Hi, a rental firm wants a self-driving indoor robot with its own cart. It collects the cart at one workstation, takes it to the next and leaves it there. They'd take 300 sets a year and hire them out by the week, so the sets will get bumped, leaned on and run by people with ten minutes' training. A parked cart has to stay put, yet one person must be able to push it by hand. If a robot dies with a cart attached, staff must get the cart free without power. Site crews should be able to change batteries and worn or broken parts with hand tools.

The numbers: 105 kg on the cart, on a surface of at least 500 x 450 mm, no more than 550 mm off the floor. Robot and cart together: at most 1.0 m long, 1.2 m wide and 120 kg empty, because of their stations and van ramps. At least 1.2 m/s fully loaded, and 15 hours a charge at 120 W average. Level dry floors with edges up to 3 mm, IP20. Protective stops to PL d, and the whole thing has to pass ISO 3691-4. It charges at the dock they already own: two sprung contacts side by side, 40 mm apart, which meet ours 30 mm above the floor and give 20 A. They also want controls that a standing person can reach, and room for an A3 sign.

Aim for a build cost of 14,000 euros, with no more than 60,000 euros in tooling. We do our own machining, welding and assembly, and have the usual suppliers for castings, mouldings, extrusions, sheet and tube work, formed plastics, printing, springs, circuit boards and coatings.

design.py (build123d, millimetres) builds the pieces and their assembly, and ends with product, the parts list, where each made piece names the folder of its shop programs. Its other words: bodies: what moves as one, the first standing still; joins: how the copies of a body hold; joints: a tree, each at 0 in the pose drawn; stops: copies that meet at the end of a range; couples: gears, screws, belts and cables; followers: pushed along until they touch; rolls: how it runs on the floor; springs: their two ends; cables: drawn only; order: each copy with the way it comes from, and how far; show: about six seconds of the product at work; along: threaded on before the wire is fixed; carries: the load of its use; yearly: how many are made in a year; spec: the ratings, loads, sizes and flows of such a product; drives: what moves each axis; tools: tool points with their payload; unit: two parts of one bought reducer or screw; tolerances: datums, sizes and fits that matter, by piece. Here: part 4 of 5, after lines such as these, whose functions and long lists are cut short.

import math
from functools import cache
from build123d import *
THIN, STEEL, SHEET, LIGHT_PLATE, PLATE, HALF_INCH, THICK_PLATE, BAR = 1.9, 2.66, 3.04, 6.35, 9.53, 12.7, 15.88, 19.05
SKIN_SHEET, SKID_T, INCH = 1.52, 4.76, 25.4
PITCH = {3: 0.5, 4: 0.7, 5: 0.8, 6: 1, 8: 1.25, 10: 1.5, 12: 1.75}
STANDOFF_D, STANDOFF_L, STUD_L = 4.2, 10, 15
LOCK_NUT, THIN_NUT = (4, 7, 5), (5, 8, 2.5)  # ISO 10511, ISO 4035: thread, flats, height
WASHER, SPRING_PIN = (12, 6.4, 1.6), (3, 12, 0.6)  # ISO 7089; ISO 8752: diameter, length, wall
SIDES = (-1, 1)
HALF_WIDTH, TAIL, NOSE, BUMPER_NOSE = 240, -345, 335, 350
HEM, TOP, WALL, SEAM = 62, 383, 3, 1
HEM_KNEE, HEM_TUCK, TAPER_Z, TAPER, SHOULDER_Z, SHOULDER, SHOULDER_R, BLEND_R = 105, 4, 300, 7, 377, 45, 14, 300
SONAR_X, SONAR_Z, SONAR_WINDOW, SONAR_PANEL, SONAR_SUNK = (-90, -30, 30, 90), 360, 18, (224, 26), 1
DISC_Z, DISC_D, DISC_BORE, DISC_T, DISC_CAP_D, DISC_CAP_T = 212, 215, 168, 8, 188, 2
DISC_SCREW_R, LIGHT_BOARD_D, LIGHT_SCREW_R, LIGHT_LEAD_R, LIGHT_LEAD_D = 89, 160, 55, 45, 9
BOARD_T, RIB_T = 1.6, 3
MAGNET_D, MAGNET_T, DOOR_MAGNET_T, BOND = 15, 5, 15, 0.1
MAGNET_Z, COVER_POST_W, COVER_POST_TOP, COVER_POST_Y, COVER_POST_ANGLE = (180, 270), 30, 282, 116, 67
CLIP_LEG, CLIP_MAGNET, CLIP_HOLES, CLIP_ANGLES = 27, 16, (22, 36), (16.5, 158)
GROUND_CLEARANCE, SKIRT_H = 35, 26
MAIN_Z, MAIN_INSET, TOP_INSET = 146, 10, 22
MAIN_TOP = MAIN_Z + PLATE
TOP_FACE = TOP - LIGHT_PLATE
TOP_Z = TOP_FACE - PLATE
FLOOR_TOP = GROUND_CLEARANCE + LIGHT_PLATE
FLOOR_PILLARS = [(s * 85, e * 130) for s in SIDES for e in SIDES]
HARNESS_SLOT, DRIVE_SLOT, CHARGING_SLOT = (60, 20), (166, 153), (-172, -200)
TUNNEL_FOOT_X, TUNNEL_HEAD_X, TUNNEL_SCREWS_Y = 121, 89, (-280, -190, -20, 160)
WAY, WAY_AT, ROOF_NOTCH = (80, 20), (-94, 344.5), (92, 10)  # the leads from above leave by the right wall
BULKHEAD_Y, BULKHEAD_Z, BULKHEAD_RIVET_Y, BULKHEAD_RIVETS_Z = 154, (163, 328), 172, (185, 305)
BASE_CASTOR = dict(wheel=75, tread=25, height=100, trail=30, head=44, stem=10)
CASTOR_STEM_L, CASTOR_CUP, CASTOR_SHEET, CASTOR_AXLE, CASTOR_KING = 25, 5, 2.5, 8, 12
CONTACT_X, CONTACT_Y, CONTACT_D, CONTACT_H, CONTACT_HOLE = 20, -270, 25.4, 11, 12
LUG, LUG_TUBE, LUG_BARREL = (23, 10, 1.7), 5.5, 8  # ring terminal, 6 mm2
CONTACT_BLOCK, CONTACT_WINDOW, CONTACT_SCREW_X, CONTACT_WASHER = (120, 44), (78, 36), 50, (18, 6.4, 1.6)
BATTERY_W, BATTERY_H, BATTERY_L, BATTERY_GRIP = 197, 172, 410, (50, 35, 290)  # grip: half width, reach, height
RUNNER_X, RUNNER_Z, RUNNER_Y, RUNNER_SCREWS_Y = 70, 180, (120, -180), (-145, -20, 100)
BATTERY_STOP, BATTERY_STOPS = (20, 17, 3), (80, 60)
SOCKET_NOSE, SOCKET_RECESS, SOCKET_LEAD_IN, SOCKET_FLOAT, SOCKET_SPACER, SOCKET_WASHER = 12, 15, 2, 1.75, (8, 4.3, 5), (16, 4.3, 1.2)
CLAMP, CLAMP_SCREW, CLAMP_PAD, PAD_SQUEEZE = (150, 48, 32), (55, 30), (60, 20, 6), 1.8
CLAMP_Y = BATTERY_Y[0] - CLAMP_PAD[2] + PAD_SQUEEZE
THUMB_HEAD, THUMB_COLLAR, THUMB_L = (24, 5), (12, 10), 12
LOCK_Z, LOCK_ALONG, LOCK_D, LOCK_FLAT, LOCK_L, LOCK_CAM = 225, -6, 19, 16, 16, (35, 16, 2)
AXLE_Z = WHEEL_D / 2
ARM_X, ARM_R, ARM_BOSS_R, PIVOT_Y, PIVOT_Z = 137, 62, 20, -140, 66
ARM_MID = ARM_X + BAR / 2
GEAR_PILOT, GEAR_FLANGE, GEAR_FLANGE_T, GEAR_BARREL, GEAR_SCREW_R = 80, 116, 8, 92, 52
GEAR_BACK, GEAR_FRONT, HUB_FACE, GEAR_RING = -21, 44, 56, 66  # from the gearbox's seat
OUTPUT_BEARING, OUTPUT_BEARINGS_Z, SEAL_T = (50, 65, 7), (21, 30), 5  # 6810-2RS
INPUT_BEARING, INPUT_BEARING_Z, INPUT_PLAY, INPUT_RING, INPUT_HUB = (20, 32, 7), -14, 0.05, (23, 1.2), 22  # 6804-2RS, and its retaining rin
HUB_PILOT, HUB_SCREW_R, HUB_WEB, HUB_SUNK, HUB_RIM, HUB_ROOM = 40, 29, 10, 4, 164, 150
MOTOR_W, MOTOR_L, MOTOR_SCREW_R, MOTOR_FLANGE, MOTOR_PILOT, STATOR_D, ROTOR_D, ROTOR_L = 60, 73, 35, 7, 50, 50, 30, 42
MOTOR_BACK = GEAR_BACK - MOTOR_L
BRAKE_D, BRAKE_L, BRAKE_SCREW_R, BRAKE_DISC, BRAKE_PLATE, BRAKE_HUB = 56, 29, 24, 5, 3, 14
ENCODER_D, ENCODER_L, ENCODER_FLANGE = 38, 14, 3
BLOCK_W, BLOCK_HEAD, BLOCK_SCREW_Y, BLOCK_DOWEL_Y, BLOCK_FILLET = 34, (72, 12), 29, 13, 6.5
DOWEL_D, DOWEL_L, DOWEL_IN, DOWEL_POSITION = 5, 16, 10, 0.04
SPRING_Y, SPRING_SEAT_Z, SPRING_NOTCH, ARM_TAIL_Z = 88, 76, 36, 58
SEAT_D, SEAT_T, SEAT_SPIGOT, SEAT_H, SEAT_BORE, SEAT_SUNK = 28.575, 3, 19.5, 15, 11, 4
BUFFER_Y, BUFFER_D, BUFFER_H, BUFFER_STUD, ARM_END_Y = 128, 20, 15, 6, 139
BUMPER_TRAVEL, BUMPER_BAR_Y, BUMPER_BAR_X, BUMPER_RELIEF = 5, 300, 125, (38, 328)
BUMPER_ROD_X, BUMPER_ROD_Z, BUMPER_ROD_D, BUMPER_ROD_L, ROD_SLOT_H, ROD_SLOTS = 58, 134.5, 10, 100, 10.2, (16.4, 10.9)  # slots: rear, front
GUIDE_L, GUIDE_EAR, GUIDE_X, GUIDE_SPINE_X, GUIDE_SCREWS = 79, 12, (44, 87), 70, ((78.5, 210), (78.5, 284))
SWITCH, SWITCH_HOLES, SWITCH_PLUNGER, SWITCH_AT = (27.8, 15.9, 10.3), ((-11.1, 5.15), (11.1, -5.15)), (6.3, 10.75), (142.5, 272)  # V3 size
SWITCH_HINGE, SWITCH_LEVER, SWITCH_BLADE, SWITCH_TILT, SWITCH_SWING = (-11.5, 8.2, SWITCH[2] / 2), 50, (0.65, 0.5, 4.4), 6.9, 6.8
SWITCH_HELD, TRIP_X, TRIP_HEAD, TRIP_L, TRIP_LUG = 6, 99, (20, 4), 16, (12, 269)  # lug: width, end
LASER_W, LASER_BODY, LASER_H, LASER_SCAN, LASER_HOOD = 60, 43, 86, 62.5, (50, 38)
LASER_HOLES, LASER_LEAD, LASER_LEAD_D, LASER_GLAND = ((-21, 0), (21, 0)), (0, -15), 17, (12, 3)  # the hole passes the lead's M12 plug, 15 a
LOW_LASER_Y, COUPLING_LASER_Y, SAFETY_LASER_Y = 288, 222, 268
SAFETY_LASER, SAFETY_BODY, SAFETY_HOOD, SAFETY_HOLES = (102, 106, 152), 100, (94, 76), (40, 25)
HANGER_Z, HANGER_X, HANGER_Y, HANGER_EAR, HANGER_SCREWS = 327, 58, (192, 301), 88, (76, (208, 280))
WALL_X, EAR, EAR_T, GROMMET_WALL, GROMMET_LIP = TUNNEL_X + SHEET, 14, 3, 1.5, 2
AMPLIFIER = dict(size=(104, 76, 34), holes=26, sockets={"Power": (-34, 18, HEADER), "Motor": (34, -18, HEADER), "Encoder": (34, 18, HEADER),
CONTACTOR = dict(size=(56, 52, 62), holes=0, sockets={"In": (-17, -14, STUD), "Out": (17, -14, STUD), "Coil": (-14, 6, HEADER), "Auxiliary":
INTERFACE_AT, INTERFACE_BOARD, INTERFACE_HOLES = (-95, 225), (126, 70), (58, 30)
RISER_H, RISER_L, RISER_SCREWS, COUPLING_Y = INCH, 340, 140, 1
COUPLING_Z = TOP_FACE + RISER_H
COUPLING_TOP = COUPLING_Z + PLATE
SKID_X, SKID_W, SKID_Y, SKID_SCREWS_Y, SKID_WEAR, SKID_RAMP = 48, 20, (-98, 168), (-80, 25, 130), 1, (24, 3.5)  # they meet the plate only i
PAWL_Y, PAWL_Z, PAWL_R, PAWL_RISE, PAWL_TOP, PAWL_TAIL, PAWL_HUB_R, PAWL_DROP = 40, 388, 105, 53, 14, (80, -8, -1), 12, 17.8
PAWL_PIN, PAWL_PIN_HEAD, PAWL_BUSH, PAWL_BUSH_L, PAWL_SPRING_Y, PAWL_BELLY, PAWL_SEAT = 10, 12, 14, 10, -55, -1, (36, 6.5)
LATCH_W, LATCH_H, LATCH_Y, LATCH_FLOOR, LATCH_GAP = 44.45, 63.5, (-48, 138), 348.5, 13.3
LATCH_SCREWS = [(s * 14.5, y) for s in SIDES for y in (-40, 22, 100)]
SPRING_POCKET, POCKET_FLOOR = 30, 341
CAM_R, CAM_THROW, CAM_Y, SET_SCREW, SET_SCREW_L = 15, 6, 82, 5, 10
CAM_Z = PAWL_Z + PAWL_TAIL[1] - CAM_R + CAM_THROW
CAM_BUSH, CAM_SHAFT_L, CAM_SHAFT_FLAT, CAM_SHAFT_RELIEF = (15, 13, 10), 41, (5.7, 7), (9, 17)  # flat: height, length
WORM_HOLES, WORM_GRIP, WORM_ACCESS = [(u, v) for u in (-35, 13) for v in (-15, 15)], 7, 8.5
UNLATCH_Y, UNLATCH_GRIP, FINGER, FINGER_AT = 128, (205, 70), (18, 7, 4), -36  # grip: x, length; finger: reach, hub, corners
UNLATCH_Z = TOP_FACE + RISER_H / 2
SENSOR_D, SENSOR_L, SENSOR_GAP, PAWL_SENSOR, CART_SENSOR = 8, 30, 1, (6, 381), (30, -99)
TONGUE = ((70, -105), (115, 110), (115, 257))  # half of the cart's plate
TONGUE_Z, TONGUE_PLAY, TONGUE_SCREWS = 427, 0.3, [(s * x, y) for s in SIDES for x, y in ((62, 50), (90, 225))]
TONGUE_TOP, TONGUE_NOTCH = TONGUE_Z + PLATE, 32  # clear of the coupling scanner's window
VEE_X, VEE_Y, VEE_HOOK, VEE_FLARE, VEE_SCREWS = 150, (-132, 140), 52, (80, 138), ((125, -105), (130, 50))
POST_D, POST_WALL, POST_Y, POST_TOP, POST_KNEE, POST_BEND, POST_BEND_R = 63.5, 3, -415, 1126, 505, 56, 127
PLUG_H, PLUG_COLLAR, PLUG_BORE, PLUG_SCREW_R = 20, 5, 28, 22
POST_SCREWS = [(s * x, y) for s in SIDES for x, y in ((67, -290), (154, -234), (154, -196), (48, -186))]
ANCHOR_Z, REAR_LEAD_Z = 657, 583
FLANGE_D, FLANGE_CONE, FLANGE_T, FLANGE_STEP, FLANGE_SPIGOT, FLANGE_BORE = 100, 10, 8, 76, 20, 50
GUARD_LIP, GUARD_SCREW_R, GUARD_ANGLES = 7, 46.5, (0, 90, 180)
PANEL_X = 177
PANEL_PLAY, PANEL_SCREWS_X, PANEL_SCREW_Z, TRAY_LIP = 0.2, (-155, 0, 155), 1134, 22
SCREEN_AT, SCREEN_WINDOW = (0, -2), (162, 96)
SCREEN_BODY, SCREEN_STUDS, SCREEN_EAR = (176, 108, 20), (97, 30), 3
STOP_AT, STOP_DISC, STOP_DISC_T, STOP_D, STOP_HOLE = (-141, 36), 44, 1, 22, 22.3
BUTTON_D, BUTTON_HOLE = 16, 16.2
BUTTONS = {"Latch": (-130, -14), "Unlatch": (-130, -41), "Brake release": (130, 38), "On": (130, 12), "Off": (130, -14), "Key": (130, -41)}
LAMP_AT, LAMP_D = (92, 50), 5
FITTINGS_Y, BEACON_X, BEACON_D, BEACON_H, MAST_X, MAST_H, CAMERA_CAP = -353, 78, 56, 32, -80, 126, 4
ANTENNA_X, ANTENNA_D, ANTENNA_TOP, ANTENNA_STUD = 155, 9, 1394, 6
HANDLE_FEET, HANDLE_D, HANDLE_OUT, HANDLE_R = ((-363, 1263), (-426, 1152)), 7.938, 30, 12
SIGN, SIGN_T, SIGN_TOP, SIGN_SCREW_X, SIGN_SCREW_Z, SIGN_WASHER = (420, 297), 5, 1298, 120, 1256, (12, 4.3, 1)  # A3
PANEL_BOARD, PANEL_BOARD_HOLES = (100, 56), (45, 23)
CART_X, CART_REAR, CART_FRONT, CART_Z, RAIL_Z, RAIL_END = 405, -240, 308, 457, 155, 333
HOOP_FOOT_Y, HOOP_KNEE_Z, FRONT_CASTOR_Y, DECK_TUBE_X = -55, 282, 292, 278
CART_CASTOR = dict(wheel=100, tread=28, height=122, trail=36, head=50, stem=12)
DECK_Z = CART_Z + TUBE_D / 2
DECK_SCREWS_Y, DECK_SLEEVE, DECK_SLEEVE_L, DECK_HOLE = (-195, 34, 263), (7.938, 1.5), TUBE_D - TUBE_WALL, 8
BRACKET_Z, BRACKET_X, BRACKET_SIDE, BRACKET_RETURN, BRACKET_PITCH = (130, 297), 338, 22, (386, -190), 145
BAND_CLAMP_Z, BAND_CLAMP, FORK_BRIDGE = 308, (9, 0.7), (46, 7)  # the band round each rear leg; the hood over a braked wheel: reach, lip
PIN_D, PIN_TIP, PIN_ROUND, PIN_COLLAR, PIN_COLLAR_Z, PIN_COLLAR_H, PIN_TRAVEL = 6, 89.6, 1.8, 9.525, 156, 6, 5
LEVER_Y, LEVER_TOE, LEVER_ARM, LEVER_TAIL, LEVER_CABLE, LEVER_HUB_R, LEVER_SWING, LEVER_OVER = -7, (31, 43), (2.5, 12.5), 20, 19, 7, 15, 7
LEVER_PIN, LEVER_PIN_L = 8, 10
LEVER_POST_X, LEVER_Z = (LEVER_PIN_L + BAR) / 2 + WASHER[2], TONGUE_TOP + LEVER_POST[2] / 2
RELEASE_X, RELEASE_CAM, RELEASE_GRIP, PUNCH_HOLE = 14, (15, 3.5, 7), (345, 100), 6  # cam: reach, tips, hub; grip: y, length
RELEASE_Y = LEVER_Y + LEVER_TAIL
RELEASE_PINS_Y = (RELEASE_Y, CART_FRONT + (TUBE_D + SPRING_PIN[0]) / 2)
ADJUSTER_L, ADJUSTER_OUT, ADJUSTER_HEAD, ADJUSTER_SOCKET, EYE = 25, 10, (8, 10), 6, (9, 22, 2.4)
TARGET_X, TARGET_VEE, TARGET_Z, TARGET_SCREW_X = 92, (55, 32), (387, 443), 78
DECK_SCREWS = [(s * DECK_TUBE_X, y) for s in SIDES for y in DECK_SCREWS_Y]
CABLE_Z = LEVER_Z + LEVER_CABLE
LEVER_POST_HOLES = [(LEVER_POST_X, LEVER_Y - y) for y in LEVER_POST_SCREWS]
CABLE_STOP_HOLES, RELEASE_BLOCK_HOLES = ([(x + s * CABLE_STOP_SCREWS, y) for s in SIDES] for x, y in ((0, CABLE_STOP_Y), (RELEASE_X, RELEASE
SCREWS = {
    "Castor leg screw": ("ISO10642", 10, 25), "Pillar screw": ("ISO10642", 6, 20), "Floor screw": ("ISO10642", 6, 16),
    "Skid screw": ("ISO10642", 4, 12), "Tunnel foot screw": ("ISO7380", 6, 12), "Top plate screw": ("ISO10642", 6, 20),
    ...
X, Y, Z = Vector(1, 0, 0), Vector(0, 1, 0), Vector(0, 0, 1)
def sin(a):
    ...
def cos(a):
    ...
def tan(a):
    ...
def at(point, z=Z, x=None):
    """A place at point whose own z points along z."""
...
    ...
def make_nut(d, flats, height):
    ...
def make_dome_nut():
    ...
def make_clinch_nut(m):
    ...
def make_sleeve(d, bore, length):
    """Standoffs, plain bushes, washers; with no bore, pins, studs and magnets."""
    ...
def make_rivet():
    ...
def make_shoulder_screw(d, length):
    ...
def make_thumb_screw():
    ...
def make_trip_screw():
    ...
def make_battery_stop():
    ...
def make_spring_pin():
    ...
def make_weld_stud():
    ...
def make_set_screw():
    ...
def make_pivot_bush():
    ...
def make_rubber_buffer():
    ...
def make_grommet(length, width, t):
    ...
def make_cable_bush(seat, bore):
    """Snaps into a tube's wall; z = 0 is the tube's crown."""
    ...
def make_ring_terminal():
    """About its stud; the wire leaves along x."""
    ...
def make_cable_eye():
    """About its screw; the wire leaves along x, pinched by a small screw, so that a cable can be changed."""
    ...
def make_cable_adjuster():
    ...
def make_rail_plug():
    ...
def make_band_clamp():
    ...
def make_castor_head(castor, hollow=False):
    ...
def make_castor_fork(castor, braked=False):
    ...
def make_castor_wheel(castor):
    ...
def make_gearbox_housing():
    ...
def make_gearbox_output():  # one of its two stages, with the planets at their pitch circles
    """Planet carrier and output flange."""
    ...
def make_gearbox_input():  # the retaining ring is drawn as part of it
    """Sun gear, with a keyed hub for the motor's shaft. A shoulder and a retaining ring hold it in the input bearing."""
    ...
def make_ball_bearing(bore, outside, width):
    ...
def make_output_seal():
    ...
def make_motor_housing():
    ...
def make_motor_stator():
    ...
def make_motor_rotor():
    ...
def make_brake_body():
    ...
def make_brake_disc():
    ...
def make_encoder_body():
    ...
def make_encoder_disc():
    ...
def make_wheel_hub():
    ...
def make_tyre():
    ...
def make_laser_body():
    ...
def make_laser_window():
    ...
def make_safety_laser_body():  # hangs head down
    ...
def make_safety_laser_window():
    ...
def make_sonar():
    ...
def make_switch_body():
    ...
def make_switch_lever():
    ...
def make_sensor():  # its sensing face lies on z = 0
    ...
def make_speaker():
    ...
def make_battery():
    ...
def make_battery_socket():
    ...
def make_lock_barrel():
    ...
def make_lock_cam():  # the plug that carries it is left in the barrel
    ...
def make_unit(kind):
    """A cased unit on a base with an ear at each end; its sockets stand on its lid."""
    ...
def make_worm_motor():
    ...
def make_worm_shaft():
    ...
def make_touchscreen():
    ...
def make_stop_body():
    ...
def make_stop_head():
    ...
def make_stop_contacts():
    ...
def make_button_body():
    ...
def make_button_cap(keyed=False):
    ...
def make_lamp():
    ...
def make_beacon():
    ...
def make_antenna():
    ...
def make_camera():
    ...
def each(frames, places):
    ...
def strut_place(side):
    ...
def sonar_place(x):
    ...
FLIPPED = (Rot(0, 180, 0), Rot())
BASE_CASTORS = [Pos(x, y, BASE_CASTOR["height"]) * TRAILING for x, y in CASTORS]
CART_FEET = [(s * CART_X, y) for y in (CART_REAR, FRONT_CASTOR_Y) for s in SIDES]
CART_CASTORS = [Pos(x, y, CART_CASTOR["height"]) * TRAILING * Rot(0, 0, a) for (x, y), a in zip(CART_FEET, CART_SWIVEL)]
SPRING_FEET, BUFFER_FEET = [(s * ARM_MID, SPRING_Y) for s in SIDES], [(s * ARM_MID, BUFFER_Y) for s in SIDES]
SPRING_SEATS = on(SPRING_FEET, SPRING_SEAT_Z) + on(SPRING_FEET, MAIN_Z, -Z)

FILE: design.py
TUNNEL_HEADS = [(s * TUNNEL_HEAD_X, y) for s in SIDES for y in TUNNEL_SCREWS_Y]
CONTACTS = [(s * CONTACT_X, CONTACT_Y) for s in SIDES]
BUTTON_FACE = FACE * Pos(0, 0, STOP_DISC_T)
FLAP_X = HALF_WIDTH - (HEM_KNEE - GROUND_CLEARANCE) * tan(HEM_TUCK) - (WALL + BOND) / cos(HEM_TUCK)
PANEL_CARD = SLANT * Pos(0, 0, STANDOFF_L)
LEVER_AXLE, LEVER_EYE = at((0, LEVER_Y, LEVER_Z), -X), at((0, LEVER_Y, CABLE_Z), -X)
CONTACT_TOP = FLOOR_TOP + THICK_PLATE + CONTACT_WASHER[2]
PAWL_SENSOR_AT, CART_SENSOR_AT = at((LATCH_GAP / 2 + SENSOR_GAP, *PAWL_SENSOR), -X), Pos(*CART_SENSOR, COUPLING_TOP - 0.3)
LASERS = [*SIDE_LASERS, REAR_LASER, LOW_LASER, COUPLING_LASER]
GUARDED = [*SIDE_LASERS, REAR_LASER]
STOP = FACE * Pos(*STOP_AT, STOP_DISC_T)
PUSH_BUTTONS = [name for name in BUTTONS if name != "Key"]
PLUGS = [Pos(0, POST_Y, POST_TOP), at((MAST_X, FITTINGS_Y, PANEL_TOP), -Z)]
HANDLE_WAY = Vector(0, *HANDLE_FEET[1]) - Vector(0, *HANDLE_FEET[0])
PAWL_SPRING_FOOT = (0, PAWL_Y + PAWL_SPRING_Y, POCKET_FLOOR)
CAM = WORM * Pos(0, 0, LATCH_W / 2)
HELD_LEVERS = [p * Location(SWITCH_HINGE, (0, 0, -SWITCH_HELD)) * Pos(-Vector(SWITCH_HINGE)) for p in SWITCHES]
TRIP_Y = SWITCH_AT[1] - SWITCH_HINGE[1] - SWITCH_LEVER * sin(SWITCH_TILT - SWITCH_HELD) - SWITCH_BLADE[0] - SWITCH_BLADE[1] / 2

PLACES = {
    # Covers
    "Cover post": COVER_POSTS,
    "Cover clip": CLIPS,
    "Cover post screw": [p * Pos(0, 0, STEEL) for p in COVER_POST_HOLES + CLIP_SEATS],
    "Cover magnet": each(COVER_POSTS, [at((0, 0, z - MAIN_TOP), X) for z in MAGNET_Z]) + each(CLIPS, [at((CLIP_MAGNET * sin(TAPER), 0, -CLIP_MAGNET * cos(TAPER)), (cos(TAPER), 0, sin(TAPER)))]),
    "Door magnet": each(DOOR_WINGS, [at((0, 0, z), X) for z in MAGNET_Z]),
    "Sonar": [sonar_place(x) for x in SONAR_X],
    **dict.fromkeys(("Light ring", "Light board"), DISCS),
    "Light cap": each(DISCS, [Pos(0, 0, DISC_T)]),
    "Light ring screw": each(DISCS, ring(DISC_SCREW_R, DISC_ANGLES, -WALL - BOND, -Z)),
    "Light board screw": each(DISCS, ring(LIGHT_SCREW_R, LIGHT_ANGLES, BOARD_T)),
    "Light board nut": each(DISCS, ring(LIGHT_SCREW_R, LIGHT_ANGLES, -WALL - BOND, -Z)),
    "Wheel flap": [at((s * FLAP_X, 0, GROUND_CLEARANCE), (s * cos(HEM_TUCK), 0, -sin(HEM_TUCK)), s * Y) for s in SIDES],
    # Chassis
    "Pillar": on(FLOOR_PILLARS, FLOOR_TOP),
    "Pillar screw": on(FLOOR_PILLARS, MAIN_TOP),
    "Floor screw": on(FLOOR_PILLARS, GROUND_CLEARANCE, -Z),
    "Charging contact": on(CONTACTS, FLOOR_TOP),
    "Contact washer": on(CONTACTS, FLOOR_TOP + THICK_PLATE),
    "Ring terminal": [at((x, y, CONTACT_TOP), Z, Y) for x, y in CONTACTS],
    "Contact screw": on(CONTACTS, CONTACT_TOP + LUG[2]),
    "Harness grommet": on(HARNESS_SLOTS, MAIN_Z),
    "Clamp screw": on(CLAMP_SCREWS, MAIN_TOP + STEEL),
    "Contact block screw": on([(s * CONTACT_SCREW_X, CONTACT_Y) for s in SIDES], GROUND_CLEARANCE, -Z),
    "Tunnel rivet": tunnel_rivets(-1) + tunnel_rivets(1),
    "Tunnel nut": on(TUNNEL_HEADS, TOP_Z - SHEET, -Z),
    "Tunnel foot screw": on([(s * TUNNEL_FOOT_X, y) for s in SIDES for y in TUNNEL_SCREWS_Y], MAIN_TOP + SHEET),
    "Top plate screw": on(TUNNEL_HEADS, TOP_FACE),
    "Socket stud": SOCKET_STUDS,
    "Socket spacer": each(SOCKET_STUDS, [Pos(0, 0, SHEET)]),
    "Socket washer": each(SOCKET_STUDS, [Pos(0, 0, SHEET + SOCKET_SPACER[2])]),
    "Socket nut": each(SOCKET_STUDS, [Pos(0, 0, SHEET + SOCKET_SPACER[2] + SOCKET_WASHER[2])]),
    "Battery stop": [at((x, BULKHEAD_Y, z), Y) for x, z in corners(*BATTERY_STOPS, (0, MAIN_TOP + BATTERY_H / 2))],
    "Battery runner": RUNNERS,
    "Runner nut": sum(RUNNER_NUTS, []),
    "Runner screw": each(RUNNERS, on([(0, y) for y in RUNNER_SCREWS_Y], SKID_T - SKID_WEAR)),
    **dict.fromkeys(("Castor leg", "Base castor head", "Base castor fork", "Base castor wheel"), BASE_CASTORS),
    "Castor leg screw": on(CASTORS, MAIN_TOP),
    "Speaker": SPEAKERS,
    "Speaker screw": each(SPEAKER_SCREWS, [Pos(0, 0, 1)]),
    # Drives
    "Swing arm": on([(s * ARM_MID, 0) for s in SIDES], AXLE_Z),
    "Pivot shaft": [at((s * ARM_MID, PIVOT_Y, PIVOT_Z), s * X) for s in SIDES],
    **dict.fromkeys(("Pivot block", "Pivot bush"), BLOCKS),
    "Pivot block screw": on(BLOCK_SCREWS, MAIN_Z - BLOCK_HEAD[1], -Z),
    "Block dowel": on(BLOCK_DOWELS, MAIN_Z - DOWEL_IN),
    "Spring seat": SPRING_SEATS,
    "Spring seat screw": each(SPRING_SEATS, [Pos(0, 0, SEAT_H - SEAT_SUNK)]),
    "Ride spring": on(SPRING_FEET, SPRING_SEAT_Z + SEAT_T),
    "Rubber buffer": on(BUFFER_FEET, FLOOR_TOP) + on(BUFFER_FEET, MAIN_Z, -Z),
    **dict.fromkeys(("Gearbox housing", "Gearbox output", "Gearbox input", "Motor housing", "Motor stator", "Motor rotor",
                     "Brake body", "Brake disc", "Encoder body", "Encoder disc", "Wheel hub", "Tyre"), DRIVES),
    "Input bearing": each(DRIVES, [Pos(0, 0, INPUT_BEARING_Z)]),
    "Output bearing": each(DRIVES, [Pos(0, 0, z) for z in OUTPUT_BEARINGS_Z]),
    "Output seal": each(DRIVES, [Pos(0, 0, GEAR_FRONT - SEAL_T - 1)]),
    "Gearbox screw": each(DRIVES, ring(GEAR_SCREW_R, GEAR_ANGLES, GEAR_FLANGE_T)),
    "Wheel screw": each(DRIVES, ring(HUB_SCREW_R, HUB_ANGLES, HUB_FACE + HUB_WEB - HUB_SUNK)),
    "Motor screw": each(DRIVES, ring(MOTOR_SCREW_R, MOTOR_ANGLES, GEAR_BACK - MOTOR_FLANGE, -Z)),
    "Brake screw": each(DRIVES, ring(BRAKE_SCREW_R, BRAKE_ANGLES, MOTOR_BACK - BRAKE_L - ENCODER_FLANGE, -Z)),
    # Bumper and lasers
    "Bumper rod": [at((s * BUMPER_ROD_X, BUMPER_BAR_Y, BUMPER_ROD_Z), -Y) for s in SIDES],
    "Bumper spring": [at((s * BUMPER_ROD_X, BUMPER_BAR_Y, BUMPER_ROD_Z), -Y) for s in SIDES],
    "Bumper guide screw": on([(s * x, y) for s in SIDES for x, y in GUIDE_SCREWS], MAIN_TOP),
    "Bumper switch": SWITCHES,
    "Switch lever": HELD_LEVERS,
    "Trip screw": each(TRIP_SEATS, [Pos(0, 0, TRIP_LUG[1] - TRIP_Y)]),
    "Trip nut": TRIP_SEATS,
    "Switch screw": on(SWITCH_SCREWS, MAIN_Z - 2 * SWITCH[2], -Z),
    **dict.fromkeys(("Laser scanner", "Scanner window"), LASERS),
    "Laser screw": each(SIDE_LASERS, on(LASER_HOLES, -FLANGE_T, -Z)) + each([REAR_LASER], on(LASER_HOLES, -LIGHT_PLATE, -Z)),
    "Low laser screw": each([LOW_LASER], on(LASER_HOLES, -PLATE, -Z)),
    "Sunk laser screw": each([COUPLING_LASER], on(LASER_HOLES, -SHEET, -Z)),
    "Safety laser screw": on(corners(*SAFETY_HOLES, (0, SAFETY_LASER_Y)), HANGER_Z + SHEET),
    "Hanger screw": on(HANGER_HOLES, TOP_Z - SHEET, -Z),
    # Controller
    "Servo amplifier": [UNITS[f"{hand} amplifier"][1] for hand in ("Left", "Right")],
    "Safety contactor": [UNITS[f"Contactor {k}"][1] for k in (1, 2)],
    "Unit stud": each(WALL_FEET[-1] + WALL_FEET[1], [Pos(0, 0, -SHEET)]),
    "Unit nut": each(WALL_FEET[-1] + WALL_FEET[1], [Pos(0, 0, EAR_T)]),
    "Module screw": each(HUNG_FEET, [Pos(0, 0, EAR_T)]),
    "Standoff": each([INTERFACE], on(corners(*INTERFACE_HOLES), -STANDOFF_L)) + each([SLANT], on(corners(*PANEL_BOARD_HOLES), 0)),
    "Board screw": each([INTERFACE], on(corners(*INTERFACE_HOLES), BOARD_T)) + each([PANEL_CARD], on(corners(*PANEL_BOARD_HOLES), BOARD_T)),
    # Coupling
    "Riser": RISERS[:2],
    "Coupling washer": each(RISER_HOLES, [Pos(0, 0, RISER_H + PLATE)]),
    "Coupling screw": each(RISER_HOLES, [Pos(0, 0, RISER_H + PLATE + WASHER[2])]),
    "Vee screw": on([(s * x, y) for s in SIDES for x, y in VEE_SCREWS], COUPLING_TOP + INCH),
    "Skid": on([(s * SKID_X, 0) for s in SIDES], COUPLING_TOP),
    "Skid screw": on(SKID_SCREWS, COUPLING_TOP + SKID_T - SKID_WEAR),
    "Latch screw": on(LATCH_SCREWS, COUPLING_TOP),
    "Cam bush": [at((s * (LATCH_W / 2 - CAM_BUSH[2]), CAM_Y, CAM_Z), s * X) for s in SIDES],
    "Worm motor screw": each([WORM], on(WORM_HOLES, WORM_GRIP)),
    "Sensor nut": [at((LATCH_W / 2, *PAWL_SENSOR), X), at((*CART_SENSOR, COUPLING_Z), -Z)],
    # Post
    "Strut": [strut_place(s) for s in SIDES],
    "Post plate screw": on(POST_SCREWS, TOP),
    "Tube plug": PLUGS,
    "Plug screw": each(PLUGS[:1], ring(PLUG_SCREW_R, PLUG_ANGLES, SHEET)) + each(PLUGS[1:], ring(PLUG_SCREW_R, PLUG_ANGLES, THIN)),
    "Anchor bolt": [at((-POST_D / 2, POST_Y, ANCHOR_Z), -X)],
    "Cable grommet": [LEAD_HOLE, REAR_LASER * at((*LASER_LEAD, -LIGHT_PLATE), -Z)],
    "Laser flange": SIDE_LASERS,
    "Flange screw": flange_screws(-1) + flange_screws(1),
    "Laser guard": GUARDED,
    "Laser mask": each(GUARDED, [Pos(0, 0, LASER_BODY)]),
    "Guard screw": [g * p for g, t in zip(GUARDED, (FLANGE_T, FLANGE_T, LIGHT_PLATE)) for p in ring(GUARD_SCREW_R, GUARD_ANGLES, -t, -Z)],
    # Panel
    "Panel cheek": [Pos(s * (PANEL_X - SHEET / 2), 0, 0) for s in SIDES],
    "Panel handle": [at((s * PANEL_X, *HANDLE_FEET[0]), s * X, HANDLE_WAY) for s in SIDES],
    "Handle screw": [at((s * (PANEL_X - SHEET), y, z), -s * X) for s in SIDES for y, z in HANDLE_FEET],
    "Panel screw": [at((x, PANEL_REAR, PANEL_SCREW_Z), -Y) for x in PANEL_SCREWS_X],
    "Sign nut": [at((s * SIGN_SCREW_X, PANEL_FRONT - THIN - PANEL_PLAY - SHEET, SIGN_SCREW_Z), -Y) for s in SIDES],
    "Sign washer": [at((s * SIGN_SCREW_X, PANEL_FRONT + SIGN_T, SIGN_SCREW_Z), Y) for s in SIDES],
    "Sign screw": [at((s * SIGN_SCREW_X, PANEL_FRONT + SIGN_T + SIGN_WASHER[2], SIGN_SCREW_Z), Y) for s in SIDES],
    "Screen stud": each([FACE], on(corners(*SCREEN_STUDS, SCREEN_AT), -THIN, -Z)),
    "Screen nut": each([FACE], on(corners(*SCREEN_STUDS, SCREEN_AT), -THIN - SCREEN_EAR, -Z)),
    "Button body": each([BUTTON_FACE], [Pos(BUTTONS[name]) for name in PUSH_BUTTONS]),
    "Button nut": each([FACE], on(BUTTONS.values(), -THIN, -Z)),
    "Ring nut": [FACE * at((*STOP_AT, -THIN), -Z), at((BEACON_X, FITTINGS_Y, PANEL_TOP - THIN), -Z)],
    "Antenna": on([(s * ANTENNA_X, FITTINGS_Y) for s in SIDES], PANEL_TOP),
    "Antenna nut": on([(s * ANTENNA_X, FITTINGS_Y) for s in SIDES], PANEL_TOP - THIN, -Z),
    # Cart
    "Cart rail": [Pos(s * CART_X, 0, RAIL_Z) for s in SIDES],
    "Rail plug": [at((s * CART_X, RAIL_END, RAIL_Z), Y) for s in SIDES],
    "Band clamp": on(CART_FEET[:2], BAND_CLAMP_Z),
    "Deck tube": [Pos(s * DECK_TUBE_X, 0, CART_Z) for s in SIDES],
    "Leg bracket": [Pos(s * CART_X, CART_REAR, sum(BRACKET_Z) / 2) * turn for s, turn in zip(SIDES, FLIPPED)],
    "Leg bracket screw": each(BRACKET_HOLES, [Pos(0, 0, SKIN_SHEET)]),
    **dict.fromkeys(("Leg socket", "Braked castor head"), CART_CASTORS[:2]),
    **dict.fromkeys(("Castor boss", "Cart castor head"), CART_CASTORS[2:]),
    **dict.fromkeys(("Braked castor fork", "Braked castor wheel"), CART_CASTORS[:2]),
    **dict.fromkeys(("Cart castor fork", "Cart castor wheel"), CART_CASTORS[2:]),
    "Brake pin": [Pos(s * CART_X, CART_REAR, PIN_TIP) for s in SIDES],
    "Brake spring": [Pos(s * CART_X, CART_REAR, PIN_COLLAR_Z + PIN_COLLAR_H) for s in SIDES],
    "Deck sleeve": on(DECK_SCREWS, DECK_Z),
    "Deck screw": on(DECK_SCREWS, DECK_Z - DECK_SLEEVE_L, -Z),
    "Cart spacer": on(TONGUE_SCREWS, TONGUE_TOP),
    "Cart plate screw": on(TONGUE_SCREWS, TONGUE_Z, -Z),
    "Target screw": [at((s * TARGET_SCREW_X, TONGUE[2][1] + THIN, TONGUE_Z + PLATE / 2), Y) for s in SIDES],
    "Brake mount screw": on(LEVER_POST_HOLES + CABLE_STOP_HOLES + RELEASE_BLOCK_HOLES, TONGUE_Z, -Z),

    "Release pin": on([(RELEASE_X, y) for y in RELEASE_PINS_Y], CART_Z),
    "Cable adjuster": each(ADJUSTER_SEATS, [Pos(0, 0, ADJUSTER_OUT)]),
    "Adjuster nut": ADJUSTER_SEATS,
    "Cable eye": [at((s * PLATE / 2, LEVER_Y, CABLE_Z), s * X, -Y) for s in SIDES],
    "Cable eye screw": [LEVER_EYE * Pos(0, 0, PLATE / 2 + EYE[2])],
}


def copies(name, piece):
    return [place * piece for place in PLACES[name]]


def cased(name):
    kind, place = UNITS[name]
    return place * make_unit(kind)


def screws(name):
    return copies(name, make_screw(*SCREWS[name]))


if __name__ == "__main__":
    assembly = Compound(children=[
        Location() * make_main_plate(),  # Main plate-1
        Location() * make_top_plate(),  # Top plate-1
        Location() * make_floor_plate(),  # Floor plate-1
        Location() * make_rear_skirt(),  # Rear skirt-1
        Location() * make_nose_skirt(),  # Nose skirt-1
        *copies("Pillar", make_pillar()),  # Pillar
        *screws("Pillar screw"),  # Pillar screw
        *screws("Floor screw"),  # Floor screw
        Pos(0, CONTACT_Y, FLOOR_TOP) * make_contact_block(),  # Contact block-1
        *copies("Charging contact", make_charging_contact()),  # Charging contact
        *copies("Contact washer", make_sleeve(*CONTACT_WASHER)),  # Contact washer
        *copies("Ring terminal", make_ring_terminal()),  # Ring terminal
        *screws("Contact screw"),  # Contact screw
        *screws("Contact block screw"),  # Contact block screw
        *copies("Harness grommet", make_grommet(*HARNESS_SLOT, PLATE)),  # Harness grommet
        Location() * make_left_tunnel_wall(),  # Left tunnel wall-1
        Location() * make_right_tunnel_wall(),  # Right tunnel wall-1
        Location() * make_tunnel_roof(),  # Tunnel roof-1
        Location() * make_bulkhead(),  # Bulkhead-1
        *copies("Tunnel rivet", make_rivet()),  # Tunnel rivet
        *copies("Tunnel nut", make_clinch_nut(6)),  # Tunnel nut
        *screws("Tunnel foot screw"),  # Tunnel foot screw
        *screws("Top plate screw"),  # Top plate screw
        Location() * make_battery(),  # Battery-1
        Location() * make_battery_socket(),  # Battery socket-1
        *copies("Socket stud", make_sleeve(4, 0, STUD_L)),  # Socket stud
        *copies("Socket spacer", make_sleeve(*SOCKET_SPACER)),  # Socket spacer
        *copies("Socket washer", make_sleeve(*SOCKET_WASHER)),  # Socket washer
        *copies("Socket nut", make_nut(*LOCK_NUT)),  # Socket nut
        *copies("Battery stop", make_battery_stop()),  # Battery stop
        *copies("Battery runner", make_battery_runner()),  # Battery runner
        *copies("Runner nut", make_clinch_nut(4)),  # Runner nut
        *screws("Runner screw"),  # Runner screw
        Location() * make_battery_clamp(),  # Battery clamp-1
        at((0, CLAMP_Y, MAIN_TOP + CLAMP[2] - CLAMP_PAD[1] / 2 - 2), Y, X) * make_clamp_pad(),  # Clamp pad-1
        *copies("Clamp screw", make_thumb_screw()),  # Clamp screw
        Location() * make_battery_door(),  # Battery door-1
        LOCK * make_lock_barrel(),  # Door lock-1
        LOCK * at((0, 0, -SKIN_SHEET), -Z) * make_nut(LOCK_D, 22, 4),  # Door lock nut-1
        LOCK * make_lock_cam(),  # Door lock cam-1
        *copies("Castor leg", make_castor_leg()),  # Castor leg
        *screws("Castor leg screw"),  # Castor leg screw
        *copies("Base castor head", make_castor_head(BASE_CASTOR)),  # Base castor head
        *copies("Base castor fork", make_castor_fork(BASE_CASTOR)),  # Base castor fork
        *copies("Base castor wheel", make_castor_wheel(BASE_CASTOR)),  # Base castor wheel
        *copies("Speaker", make_speaker()),  # Speaker
        *screws("Speaker screw"),  # Speaker screw

        *copies("Swing arm", make_swing_arm()),  # Swing arm
        *copies("Pivot shaft", make_pivot_shaft()),  # Pivot shaft
        *copies("Pivot block", make_pivot_block()),  # Pivot block
        *copies("Pivot bush", make_pivot_bush()),  # Pivot bush
        *screws("Pivot block screw"),  # Pivot block screw
        *copies("Block dowel", make_sleeve(DOWEL_D, 0, DOWEL_L)),  # Block dowel
        *copies("Spring seat", make_spring_seat()),  # Spring seat
        *screws("Spring seat screw"),  # Spring seat screw
        *copies("Ride spring", make_ride_spring()),  # Ride spring
        *copies("Rubber buffer", make_rubber_buffer()),  # Rubber buffer
        *copies("Gearbox housing", make_gearbox_housing()),  # Gearbox housing
        *copies("Gearbox output", make_gearbox_output()),  # Gearbox output
        *copies("Gearbox input", make_gearbox_input()),  # Gearbox input
        *copies("Input bearing", make_ball_bearing(*INPUT_BEARING)),  # Input bearing
        *copies("Output bearing", make_ball_bearing(*OUTPUT_BEARING)),  # Output bearing
        *copies("Output seal", make_output_seal()),  # Output seal
        *screws("Gearbox screw"),  # Gearbox screw
        *copies("Motor housing", make_motor_housing()),  # Motor housing
        *copies("Motor stator", make_motor_stator()),  # Motor stator
        *copies("Motor rotor", make_motor_rotor()),  # Motor rotor
        *screws("Motor screw"),  # Motor screw
        *copies("Brake body", make_brake_body()),  # Brake body
        *copies("Brake disc", make_brake_disc()),  # Brake disc
        *copies("Encoder body", make_encoder_body()),  # Encoder body
        *copies("Encoder disc", make_encoder_disc()),  # Encoder disc
        *screws("Brake screw"),  # Brake screw
        *copies("Wheel hub", make_wheel_hub()),  # Wheel hub
        *copies("Tyre", make_tyre()),  # Tyre
        *screws("Wheel screw"),  # Wheel screw

        Location() * make_bumper_bar(),  # Bumper bar-1
        Location() * make_left_bumper_guide(),  # Left bumper guide-1
        Location() * make_right_bumper_guide(),  # Right bumper guide-1
        *screws("Bumper guide screw"),  # Bumper guide screw
        *copies("Bumper rod", make_shoulder_screw(BUMPER_ROD_D, BUMPER_ROD_L)),  # Bumper rod
        *copies("Bumper spring", make_bumper_spring()),  # Bumper spring
        *copies("Bumper switch", make_switch_body()),  # Bumper switch
        *copies("Switch lever", make_switch_lever()),  # Switch lever
        *screws("Switch screw"),  # Switch screw
        *copies("Trip screw", make_trip_screw()),  # Trip screw
        *copies("Trip nut", make_nut(*THIN_NUT)),  # Trip nut
        *copies("Laser scanner", make_laser_body()),  # Laser scanner
        *copies("Scanner window", make_laser_window()),  # Scanner window
        *screws("Laser screw"),  # Laser screw
        *screws("Low laser screw"),  # Low laser screw
        *screws("Sunk laser screw"),  # Sunk laser screw
        Location() * make_laser_hanger(),  # Laser hanger-1
        *screws("Hanger screw"),  # Hanger screw
        Pos(0, SAFETY_LASER_Y, HANGER_Z) * make_safety_laser_body(),  # Safety scanner-1
        Pos(0, SAFETY_LASER_Y, HANGER_Z) * make_safety_laser_window(),  # Safety scanner window-1
        *screws("Safety laser screw"),  # Safety laser screw

        WAY_PLACE * make_grommet(*WAY, SHEET),  # Grommet-1
        cased("Computer"),  # Computer-1
        cased("Safety"),  # Safety controller-1
        cased("Network"),  # Network switch-1
        *copies("Servo amplifier", make_unit(AMPLIFIER)),  # Servo amplifier
        *copies("Safety contactor", make_unit(CONTACTOR)),  # Safety contactor
        cased("Fuse"),  # Main fuse-1
        cased("Distribution"),  # Distribution block-1
        cased("Diode"),  # Charging diode-1
        *copies("Unit stud", make_sleeve(4, 0, STUD_L)),  # Unit stud
        *copies("Unit nut", make_nut(*LOCK_NUT)),  # Unit nut
        *screws("Module screw"),  # Module screw
        INTERFACE * make_interface_board(),  # Interface board-1
        *copies("Standoff", make_sleeve(STANDOFF_D, 3, STANDOFF_L)),  # Standoff
        *screws("Board screw"),  # Board screw

        *copies("Riser", make_riser()),  # Riser
        RISERS[2] * make_right_riser(),  # Right riser-1
        Location() * make_coupling_plate(),  # Coupling plate-1
        *copies("Coupling washer", make_sleeve(*WASHER)),  # Coupling washer
        *screws("Coupling screw"),  # Coupling screw
        Location() * make_left_vee_guide(),  # Left vee guide-1
        Location() * make_right_vee_guide(),  # Right vee guide-1
        *screws("Vee screw"),  # Vee screw
        *copies("Skid", make_skid()),  # Skid
        *screws("Skid screw"),  # Skid screw
        Location() * make_latch_body(),  # Latch body-1
        *screws("Latch screw"),  # Latch screw
        Pos(0, PAWL_Y, PAWL_Z) * make_pawl(),  # Pawl-1
        at((-PAWL_BUSH_L / 2, PAWL_Y, PAWL_Z), X) * make_sleeve(PAWL_BUSH, PAWL_PIN, PAWL_BUSH_L),  # Pawl bush-1
        at((-LATCH_W / 2, PAWL_Y, PAWL_Z), X) * make_pawl_pin(),  # Pawl pin-1
        Pos(PAWL_SPRING_FOOT) * make_pawl_spring(),  # Pawl spring-1
        CAM * make_latch_cam(),  # Latch cam-1
        CAM * at((0, CAM_SHAFT_FLAT[0] + SET_SCREW_L, 0), Y) * make_set_screw(),  # Cam set screw-1
        WORM * Pos(0, 0, LATCH_W) * make_cam_shaft(),  # Cam shaft-1
        *copies("Cam bush", make_sleeve(*CAM_BUSH)),  # Cam bush
        WORM * make_worm_motor(),  # Latch motor-1
        WORM * make_worm_shaft(),  # Latch motor shaft-1
        *screws("Worm motor screw"),  # Worm motor screw
        Location() * make_unlatch_rod(),  # Unlatch rod-1
        Pos(0, UNLATCH_Y, UNLATCH_Z) * make_unlatch_finger(),  # Unlatch finger-1
        Pos(0, UNLATCH_Y, UNLATCH_Z) * make_spring_pin(),  # Unlatch pin-1
        PAWL_SENSOR_AT * make_sensor(),  # Pawl sensor-1
        CART_SENSOR_AT * make_sensor(),  # Cart sensor-1
        *copies("Sensor nut", make_nut(SENSOR_D, 13, 4)),  # Sensor nut

        Location() * make_rear_top_cover(),  # Rear top cover-1
        Location() * make_sonar_panel(),  # Sonar panel-1
        *copies("Sonar", make_sonar()),  # Sonar
        Location() * make_door_cover(),  # Door cover-1
        Location() * make_left_corner_cover(),  # Left corner cover-1
        Location() * make_right_corner_cover(),  # Right corner cover-1
        Location() * make_left_side_cover(),  # Left side cover-1
        Location() * make_right_side_cover(),  # Right side cover-1
        *copies("Wheel flap", make_wheel_flap()),  # Wheel flap
        Location() * make_front_cover(),  # Front cover-1
        Location() * make_bumper_cover(),  # Bumper cover-1
        Location() * make_slot_roof(),  # Slot roof-1
        Location() * make_slot_floor(),  # Slot floor-1
        *copies("Cover post", make_cover_post()),  # Cover post
        *copies("Cover clip", make_cover_clip()),  # Cover clip
        *screws("Cover post screw"),  # Cover post screw
        *copies("Cover magnet", make_sleeve(MAGNET_D, 0, MAGNET_T)),  # Cover magnet
        *copies("Door magnet", make_sleeve(MAGNET_D, 0, DOOR_MAGNET_T)),  # Door magnet
        *copies("Light ring", make_light_ring()),  # Light ring
        *copies("Light cap", make_light_cap()),  # Light cap
        *copies("Light board", make_light_board()),  # Light board
        *screws("Light ring screw"),  # Light ring screw
        *screws("Light board screw"),  # Light board screw
        *copies("Light board nut", make_nut(3, 5.5, 2.4)),  # Light board nut

        Location() * make_post(),  # Post-1
        Location() * make_post_plate(),  # Post plate-1
        *screws("Post plate screw"),  # Post plate screw
        Location() * make_left_crossbar_arm(),  # Left crossbar arm-1
        Location() * make_right_crossbar_arm(),  # Right crossbar arm-1
        *copies("Strut", make_strut()),  # Strut
        Location() * make_laser_shelf(),  # Laser shelf-1
        *copies("Tube plug", make_tube_plug()),  # Tube plug
        *screws("Plug screw"),  # Plug screw
        at((0, POST_Y, ANCHOR_Z), X) * make_anchor_sleeve(),  # Anchor sleeve-1
        *screws("Anchor bolt"),  # Anchor bolt
        at((POST_D / 2, POST_Y, ANCHOR_Z), X) * make_dome_nut(),  # Anchor nut-1
        *copies("Cable grommet", make_cable_bush(LASER_LEAD_D, 5.2)),  # Cable grommet
        *copies("Laser flange", make_laser_flange()),  # Laser flange
        *screws("Flange screw"),  # Flange screw
        *copies("Laser guard", make_laser_guard()),  # Laser guard
        *copies("Laser mask", make_laser_mask()),  # Laser mask
        *screws("Guard screw"),  # Guard screw

        Location() * make_panel_shell(),  # Panel shell-1
        *copies("Panel cheek", make_panel_cheek()),  # Panel cheek
        Location() * make_panel_tray(),  # Panel tray-1
        *screws("Panel screw"),  # Panel screw
        *copies("Panel handle", make_panel_handle()),  # Panel handle
        *screws("Handle screw"),  # Handle screw
        PANEL_CARD * make_panel_board(),  # Panel board-1
        FACE * Pos(*SCREEN_AT, -THIN) * make_touchscreen(),  # Touchscreen-1
        *copies("Screen stud", make_weld_stud()),  # Screen stud
        *copies("Screen nut", make_nut(3, 5.5, 2.4)),  # Screen nut
        FACE * Pos(STOP_AT) * make_stop_disc(),  # Stop disc-1
        FACE * make_left_overlay(),  # Left overlay-1
        FACE * make_right_overlay(),  # Right overlay-1
        STOP * make_stop_body(),  # Emergency stop-1
        STOP * make_stop_head(),  # Emergency stop head-1
        STOP * make_stop_contacts(),  # Emergency stop contacts-1
        *copies("Ring nut", make_nut(STOP_D, 26, 5)),  # Ring nut
        *copies("Button body", make_button_body()),  # Button body
        BUTTON_FACE * Pos(BUTTONS["Latch"]) * make_button_cap(),  # Latch button-1
        BUTTON_FACE * Pos(BUTTONS["Unlatch"]) * make_button_cap(),  # Unlatch button-1
        BUTTON_FACE * Pos(BUTTONS["Brake release"]) * make_button_cap(),  # Brake release button-1
        BUTTON_FACE * Pos(BUTTONS["On"]) * make_button_cap(),  # On button-1
        BUTTON_FACE * Pos(BUTTONS["Off"]) * make_button_cap(),  # Off button-1
        BUTTON_FACE * Pos(BUTTONS["Key"]) * make_button_body(),  # Key switch-1
        BUTTON_FACE * Pos(BUTTONS["Key"]) * make_button_cap(keyed=True),  # Key barrel-1
        *copies("Button nut", make_nut(BUTTON_D, 19, 2.5)),  # Button nut
        FACE * Pos(*LAMP_AT, -THIN - 1) * make_lamp(),  # Fault lamp-1
        Pos(BEACON_X, FITTINGS_Y, PANEL_TOP) * make_beacon(),  # Beacon-1
        *copies("Antenna", make_antenna()),  # Antenna
        *copies("Antenna nut", make_nut(ANTENNA_STUD, 10, 2)),  # Antenna nut
        Pos(MAST_X, FITTINGS_Y, PANEL_TOP) * make_camera_mast(),  # Camera mast-1
        Pos(MAST_X, FITTINGS_Y, PANEL_TOP + MAST_H) * make_camera(),  # Camera-1
        Location() * make_sign_board(),  # Sign board-1
        *copies("Sign nut", make_clinch_nut(4)),  # Sign nut
        *copies("Sign washer", make_sleeve(*SIGN_WASHER)),  # Sign washer
        *screws("Sign screw"),  # Sign screw

        Location() * make_rear_hoop(),  # Rear hoop-1
        Location() * make_front_hoop(),  # Front hoop-1
        *copies("Cart rail", make_cart_rail()),  # Cart rail
        *copies("Rail plug", make_rail_plug()),  # Rail plug
        *copies("Band clamp", make_band_clamp()),  # Band clamp
        *copies("Deck tube", make_deck_tube()),  # Deck tube
        *copies("Leg bracket", make_leg_bracket()),  # Leg bracket
        *screws("Leg bracket screw"),  # Leg bracket screw
        *copies("Leg socket", make_leg_socket()),  # Leg socket
        *copies("Castor boss", make_castor_boss()),  # Castor boss
        *copies("Braked castor head", make_castor_head(CART_CASTOR, hollow=True)),  # Braked castor head
        *copies("Braked castor fork", make_castor_fork(CART_CASTOR, braked=True)),  # Braked castor fork
        *copies("Braked castor wheel", make_castor_wheel(CART_CASTOR)),  # Braked castor wheel
        *copies("Cart castor head", make_castor_head(CART_CASTOR)),  # Cart castor head
        *copies("Cart castor fork", make_castor_fork(CART_CASTOR)),  # Cart castor fork
        *copies("Cart castor wheel", make_castor_wheel(CART_CASTOR)),  # Cart castor wheel
        *copies("Brake pin", make_brake_pin()),  # Brake pin
        *copies("Brake spring", make_brake_spring()),  # Brake spring
        Location() * make_cart_deck(),  # Cart deck-1
        *copies("Deck sleeve", make_deck_sleeve()),  # Deck sleeve
        *screws("Deck screw"),  # Deck screw
        Location() * make_cart_plate(),  # Cart plate-1
        *copies("Cart spacer", make_cart_spacer()),  # Cart spacer
        *screws("Cart plate screw"),  # Cart plate screw
        Location() * make_docking_target(),  # Docking target-1
        *screws("Target screw"),  # Target screw
        Pos(0, LEVER_Y, LEVER_Z) * make_brake_lever(),  # Brake lever-1
        Location() * make_lever_post(),  # Lever post-1
        LEVER_AXLE * Pos(0, 0, -LEVER_PIN_L / 2 - WASHER[2]) * make_sleeve(*WASHER),  # Pivot washer-1
        LEVER_AXLE * Pos(0, 0, -LEVER_PIN_L / 2) * make_shoulder_screw(LEVER_PIN, LEVER_PIN_L),  # Lever pivot-1
        *copies("Cable eye", make_cable_eye()),  # Cable eye
        *screws("Cable eye screw"),  # Cable eye screw
        at((PLATE / 2 + EYE[2], LEVER_Y, CABLE_Z), X) * make_nut(*LOCK_NUT),  # Cable eye nut-1
        Location() * make_cable_stop(),  # Cable stop-1
        *screws("Brake mount screw"),  # Brake mount screw
        *copies("Cable adjuster", make_cable_adjuster()),  # Cable adjuster
        *copies("Adjuster nut", make_nut(*THIN_NUT)),  # Adjuster nut
        Location() * make_release_block(),  # Release block-1
        Location() * make_release_rod(),  # Release rod-1
        at((RELEASE_X, RELEASE_Y, CART_Z), Y, X) * make_release_cam(),  # Release cam-1
        *copies("Release pin", make_spring_pin()),  # Release pin
    ])


# ---- The product
def every(*names):
    return [f"{name}-{k + 1}" for name in names for k in range(len(PLACES.get(name, [0])))]


def some(name, *numbers):
    return [f"{name}-{k}" for k in numbers]


def half(k, *names):
    """The left (1) or right (2) half of the copies."""
    return [copy for name in names for n in [len(PLACES[name]) // 2] for copy in every(name)[(k - 1) * n:k * n]]


def made(material, finish, *names):
    return {name: {"folder": name.lower().replace(" ", "_"), "material": material, "finish": finish} for name in names}


def unit(name, material, finish, grams, *threads):
    return {"bought": name, "material": material, "finish": finish, "grams": grams, **({"threads": [t for group in threads for t in group]} if threads else {})}


def male(d, start, end, pitch=None):
    return [{"male": True, "d": d, "pitch": pitch or PITCH[d], "from": [0, 0, start], "to": [0, 0, end]}]


def female(d, depth, places, pitch=None):
    return [{"male": False, "d": d, "pitch": pitch or PITCH[d], "from": p.position, "to": (p * Pos(0, 0, -depth)).position} for p in places]


def panel_nut(name, d, pitch, height, grams):
    return unit(name, "brass", "nickel", grams, female(d, height, [Pos(0, 0, height)], pitch))


def castor(kind, name, grams, stem):
    return {f"{kind} castor head": unit(name, "zinc steel", "zinc steel", grams[0], male(stem, 0, CASTOR_STEM_L)),
            f"{kind} castor fork": unit(name, "zinc steel", "zinc steel", grams[1]),
            f"{kind} castor wheel": unit(name, "rubber", "#3c3c3e rubber", grams[2])}


PLATE_ALLOY, SHEET_ALLOY, STAINLESS = "aluminium 6061-T6", "aluminium 5052-H32", "stainless steel 304"
WHITE, WHITE_PLASTIC = "#f1f0ec paint", "#f1f0ec plastic"
GEARBOX = "planetary hub gearbox 20:1, 40 N m, keyed input 11, with two ball bearings 6810-2RS and lip seal"
MOTOR = "brushless servo motor 24 V 200 W, 0.64 N m, 3000 rpm, frame 60, keyed shaft 11, with Hall sensors"
BRAKE = "spring-applied holding brake for frame 60 motors, 0.5 N m, 24 V 7 W, keyed hub 8"
ENCODER = "incremental encoder 2500 lines, 5 V, bore 8"
WHEEL = "drive wheel 200 x 50, non-marking rubber on an aluminium hub"
SCANNER = "2D laser scanner 24 V 4 W, 270 degrees, 4 m, Ethernet, on a fixed lead with an M12 plug"
SAFETY_SCANNER = "safety laser scanner 24 V 8 W, PL d, 270 degrees, 15 m, switched fields"
MICROSWITCH = "lever microswitch V3, long lever 50 mm, 5 A 250 V"
WORM_MOTOR = "worm gear motor 24 V 16 rpm, 3.5 N m, 58 x 40, shaft 8 mm, with suppression capacitor"
CAM_LOCK = "keyed cam lock M19, barrel 16 long, flat cam 35"
EMERGENCY_STOP = "emergency stop button for a 22 mm hole, mushroom head 30, two NC contacts 6 A"
PUSH_BUTTON = "push button for a 16 mm hole, raised cap, momentary, 3 A"
KEY_SWITCH = "key switch for a 16 mm hole, two positions, 3 A"
IN_SIGHT = ("Post plate screw", "Anchor bolt", "Flange screw", "Guard screw", "Panel screw", "Sign screw", "Deck screw", "Leg bracket screw")

PIECES = {
    **made("ABS", WHITE_PLASTIC, "Rear top cover", "Sonar panel", "Door cover", "Left corner cover", "Right corner cover", "Front cover", "Sign board", "Left overlay", "Right overlay"),
    **made("ABS", "#dedfe2 plastic", "Left side cover", "Right side cover", "Bumper cover", "Light cap"),
    **made("ABS", "black plastic", "Slot roof", "Slot floor", "Laser mask", "Wheel flap"),
    **made("ABS", "#f0b414 plastic", "Stop disc"),
    **made("acrylic", "#6f7dff plastic", "Light ring"),
    **made("acetal (POM)", "black plastic", "Contact block", "Left bumper guide", "Right bumper guide", "Left vee guide", "Right vee guide", "Skid", "Battery runner"),
    **made("foam", "black foam", "Clamp pad"),
    **made("FR4", "green", "Interface board", "Panel board"),
    **made("FR4", "white", "Light board"),
    **made(PLATE_ALLOY, "black anodised aluminium", "Main plate"),
    **made(PLATE_ALLOY, "aluminium", "Top plate", "Pillar", "Castor leg", "Swing arm", "Pivot block", "Spring seat", "Bumper bar", "Riser", "Right riser", "Coupling plate",
           "Latch body", "Cart plate", "Cart spacer", "Cable stop", "Lever post", "Release block"),
    **made(PLATE_ALLOY, WHITE, "Post", "Post plate", "Left crossbar arm", "Right crossbar arm", "Strut", "Anchor sleeve", "Laser shelf", "Tube plug", "Laser flange", "Laser guard", "Camera mast", "Panel handle"),
    **made(PLATE_ALLOY, "#cfc6b2 paint", "Cart deck"),
    **made(SHEET_ALLOY, "black paint", "Floor plate", "Rear skirt", "Nose skirt"),
    **made(SHEET_ALLOY, "aluminium", "Left tunnel wall", "Right tunnel wall", "Tunnel roof", "Bulkhead", "Laser hanger", "Docking target"),
    **made(SHEET_ALLOY, WHITE, "Panel shell", "Panel cheek", "Panel tray"),
    **made("steel DC01", "black paint", "Cover post", "Cover clip", "Battery door"),
    **made("steel DC01", "zinc steel", "Battery clamp"),
    **made("mild steel S235", "zinc steel", "Release rod", "Unlatch rod"),
    **made("steel C45", "zinc steel", "Pivot shaft"),
    **made("steel C45", "ground steel", "Pawl pin"),
    **made("alloy steel 42CrMo4", "ground steel", "Cam shaft"),
    **made("alloy steel 42CrMo4", "blackened steel", "Pawl", "Latch cam", "Unlatch finger"),
    **made("spring steel", "zinc steel", "Ride spring", "Bumper spring", "Pawl spring", "Brake spring"),
    **made("brass C360", "nickel", "Charging contact"),
    **made("brass C360", "brass", "Release cam"),
    **made(STAINLESS, "stainless steel", "Rear hoop", "Front hoop", "Cart rail", "Deck tube", "Deck sleeve", "Leg bracket", "Leg socket", "Castor boss", "Brake pin", "Brake lever"),

    # Screws in metal are set with medium thread lock; those beside ABS or acrylic, which it cracks, and the two that carry current go in dry
    **{name: {"bought": f"{standard} M{d}x{length}", **({"finish": "stainless steel"} if name in IN_SIGHT else {})} for name, (standard, d, length) in SCREWS.items()},
    **dict.fromkeys(("Light board nut", "Screen nut"), {"bought": "ISO4032 M3"}),
    **dict.fromkeys(("Socket nut", "Unit nut", "Cable eye nut"), {"bought": "ISO10511 M4"}),
    **dict.fromkeys(("Adjuster nut", "Trip nut"), {"bought": "ISO4035 M5"}),
    **dict.fromkeys(("Socket stud", "Unit stud"), {"bought": f"STUD M4x{STUD_L}"}),
    **dict.fromkeys(("Pivot washer", "Coupling washer"), {"bought": "ISO7089 M6"}),
    "Anchor nut": {"bought": "DIN1587 M6"},
    "Tunnel nut": {"bought": "CLINCH M6"},
    **dict.fromkeys(("Sign nut", "Runner nut"), {"bought": "CLINCH M4"}),
    "Battery stop": {"bought": f"FOOT {BATTERY_STOP[0]}x{BATTERY_STOP[2]}"},
    "Standoff": {"bought": f"STANDOFF M3x{STANDOFF_L}"},
    "Cam set screw": {"bought": f"ISO4026 M{SET_SCREW}x{SET_SCREW_L}"},
    "Cover magnet": {"bought": f"MAGNET {MAGNET_D}x{MAGNET_T}"},
    "Door magnet": {"bought": f"MAGNET {MAGNET_D}x{DOOR_MAGNET_T}"},
    "Fault lamp": {"bought": "LED 5", "finish": "red plastic"},
    "Screen stud": unit("capacitor-discharge weld stud M3 x 10, aluminium", "aluminium 5052-H32", "aluminium", 0.2, male(3, 1.5, STANDOFF_L)),
    "Tunnel rivet": unit("blind rivet 4.8 x 12, dome, aluminium, grip 6 to 8", "aluminium", "aluminium", 1.4) | {"set": True},
    "Bumper rod": unit("shoulder screw 10 x 100, M8, ISO 7379, 12.9, with thread lock", "alloy steel 12.9", "blackened steel", 77, male(8, -2.8, -13)),
    "Clamp screw": unit("knurled thumb screw M6 x 12, with collar, head 24 x 15", "steel", "zinc steel", 28, male(6, 0, -THUMB_L)),
    "Block dowel": unit("hardened dowel pin 5 m6 x 16, steel, ISO 8734", "hardened steel, 60 HRC", "ground steel", 2.5),
    **dict.fromkeys(("Release pin", "Unlatch pin"), unit("slotted spring pin ISO 8752 3 x 12, heavy duty, 6.32 kN", "spring steel", "blackened steel", 0.4) | {"flexible": True}),
    "Trip screw": unit("knurled thumb screw M5 x 16, low, head 20 x 4", "stainless steel 303", "stainless steel", 11.6, male(5, 0, -TRIP_L)),
    "Socket spacer": unit("aluminium round spacer M4 x 5, plain, outside 8", "aluminium", "aluminium", 0.5),
    "Socket washer": unit("large or penny washer M4, 16 x 1.2, zinc steel", "zinc steel", "zinc steel", 1.8),
    "Band clamp": unit("worm drive hose clamp 16 to 27, band 9", STAINLESS, "stainless steel", 12),
    "Lever pivot": unit("shoulder screw 8 x 10, M6, ISO 7379, 12.9, with thread lock", "alloy steel 12.9", "blackened steel", 11, male(6, -2.6, -11)),
    "Contact washer": unit("large brass washer M6, 6.4 x 18 x 1.6", "brass", "nickel", 3),
    "Sign washer": unit("large or penny washer ISO7093 M4, 12 x 1, zinc steel", "zinc steel", "zinc steel", 0.8),
    "Ring terminal": unit("bare ring terminal 6 mm2, M6", "copper, tinned", "tin", 2.1),
    "Cable eye": unit("screw-clamp eye for 1.6 wire rope, hole 4.3", "stainless steel 304", "stainless steel", 2.5),
    "Cable adjuster": unit("Bowden cable adjuster M5 x 25, for a 5 mm sheath", "brass", "nickel", 5, male(5, 0, -ADJUSTER_L)),
    "Cam bush": unit("wrapped composite bush 13 x 15 x 10, ISO 3547", "steel, lined with bronze and PTFE", "steel", 3.3),
    "Pawl bush": unit("sintered bronze bush 10 x 14 x 10", "sintered bronze", "bronze", 5),
    "Pivot bush": unit("flanged sintered bush 16 x 22 x 16, flange 28 x 3", "sintered bronze", "bronze", 23.6),
    "Rubber buffer": unit("rubber buffer 20 x 15, one stud M6 x 6", "rubber", "black rubber", 12, male(6, 0, -BUFFER_STUD)),

    "Grommet": unit("oval rubber grommet 80 x 20, for 3 mm sheet", "rubber", "black rubber", 4),
    "Harness grommet": unit("rubber edge trim for 10 mm plate, 145 long", "rubber", "black rubber", 5),
    "Cable grommet": unit("slit push-in rubber grommet for a 17 mm hole, gripping a 5 mm cable", "rubber", "black rubber", 1.2),
    "Rail plug": unit("ribbed tube end plug for tube dia. 25.4 x 3", "TPE", "#b9babc rubber", 3),
    "Door lock": unit(CAM_LOCK, "zinc", "chrome", 32, male(LOCK_D, 0, -LOCK_L, 1)),
    "Door lock nut": panel_nut("thin panel nut M19x1, hexagon 22, 4 thick", LOCK_D, 1, 4, 4),
    "Door lock cam": unit(CAM_LOCK, "zinc steel", "zinc steel", 10),
    **castor("Base", "swivel castor, stem or bolt hole 75 x 25, M10 x 25, 60 kg", (63, 118, 101), BASE_CASTOR["stem"]),
    **castor("Cart", "swivel castor 100 x 28, stem M12 x 25, static-dissipating, 120 kg", (82, 155, 230), CART_CASTOR["stem"]),
    **castor("Braked", "swivel castor 100 x 28, hollow stem M12 x 25, static-dissipating, 120 kg", (74, 155, 230), CART_CASTOR["stem"]),

    "Gearbox housing": unit(GEARBOX, "steel", "#2b2c30 paint", 1000, female(4, 12, ring(MOTOR_SCREW_R, MOTOR_ANGLES, GEAR_BACK, -Z))),
    "Gearbox output": unit(GEARBOX, "steel", "steel", 530, female(6, HUB_FACE - GEAR_FRONT - 0.5, ring(HUB_SCREW_R, HUB_ANGLES, HUB_FACE))),
    "Gearbox input": unit(GEARBOX, "steel", "steel", 55),
    "Input bearing": unit(GEARBOX, "bearing steel", "steel", 18),
    "Output bearing": unit(GEARBOX, "bearing steel", "steel", 52),
    "Output seal": unit(GEARBOX, "rubber NBR", "black rubber", 9),
    "Motor housing": unit(MOTOR, "aluminium", "black paint", 340, female(3, 10, ring(BRAKE_SCREW_R, BRAKE_ANGLES, MOTOR_BACK, -Z))),
    "Motor stator": unit(MOTOR, "electrical steel", "copper", 470),
    "Motor rotor": unit(MOTOR, "steel", "steel", 290),
    "Brake body": unit(BRAKE, "steel", "zinc steel", 305),
    "Brake disc": unit(BRAKE, "steel", "dark grey", 25),
    "Encoder body": unit(ENCODER, "PBT", "black plastic", 40),
    "Encoder disc": unit(ENCODER, "aluminium", "aluminium", 6),
    "Wheel hub": unit(WHEEL, "aluminium", "aluminium", 1050),
    "Tyre": unit(WHEEL, "rubber", "#55565a rubber", 600),
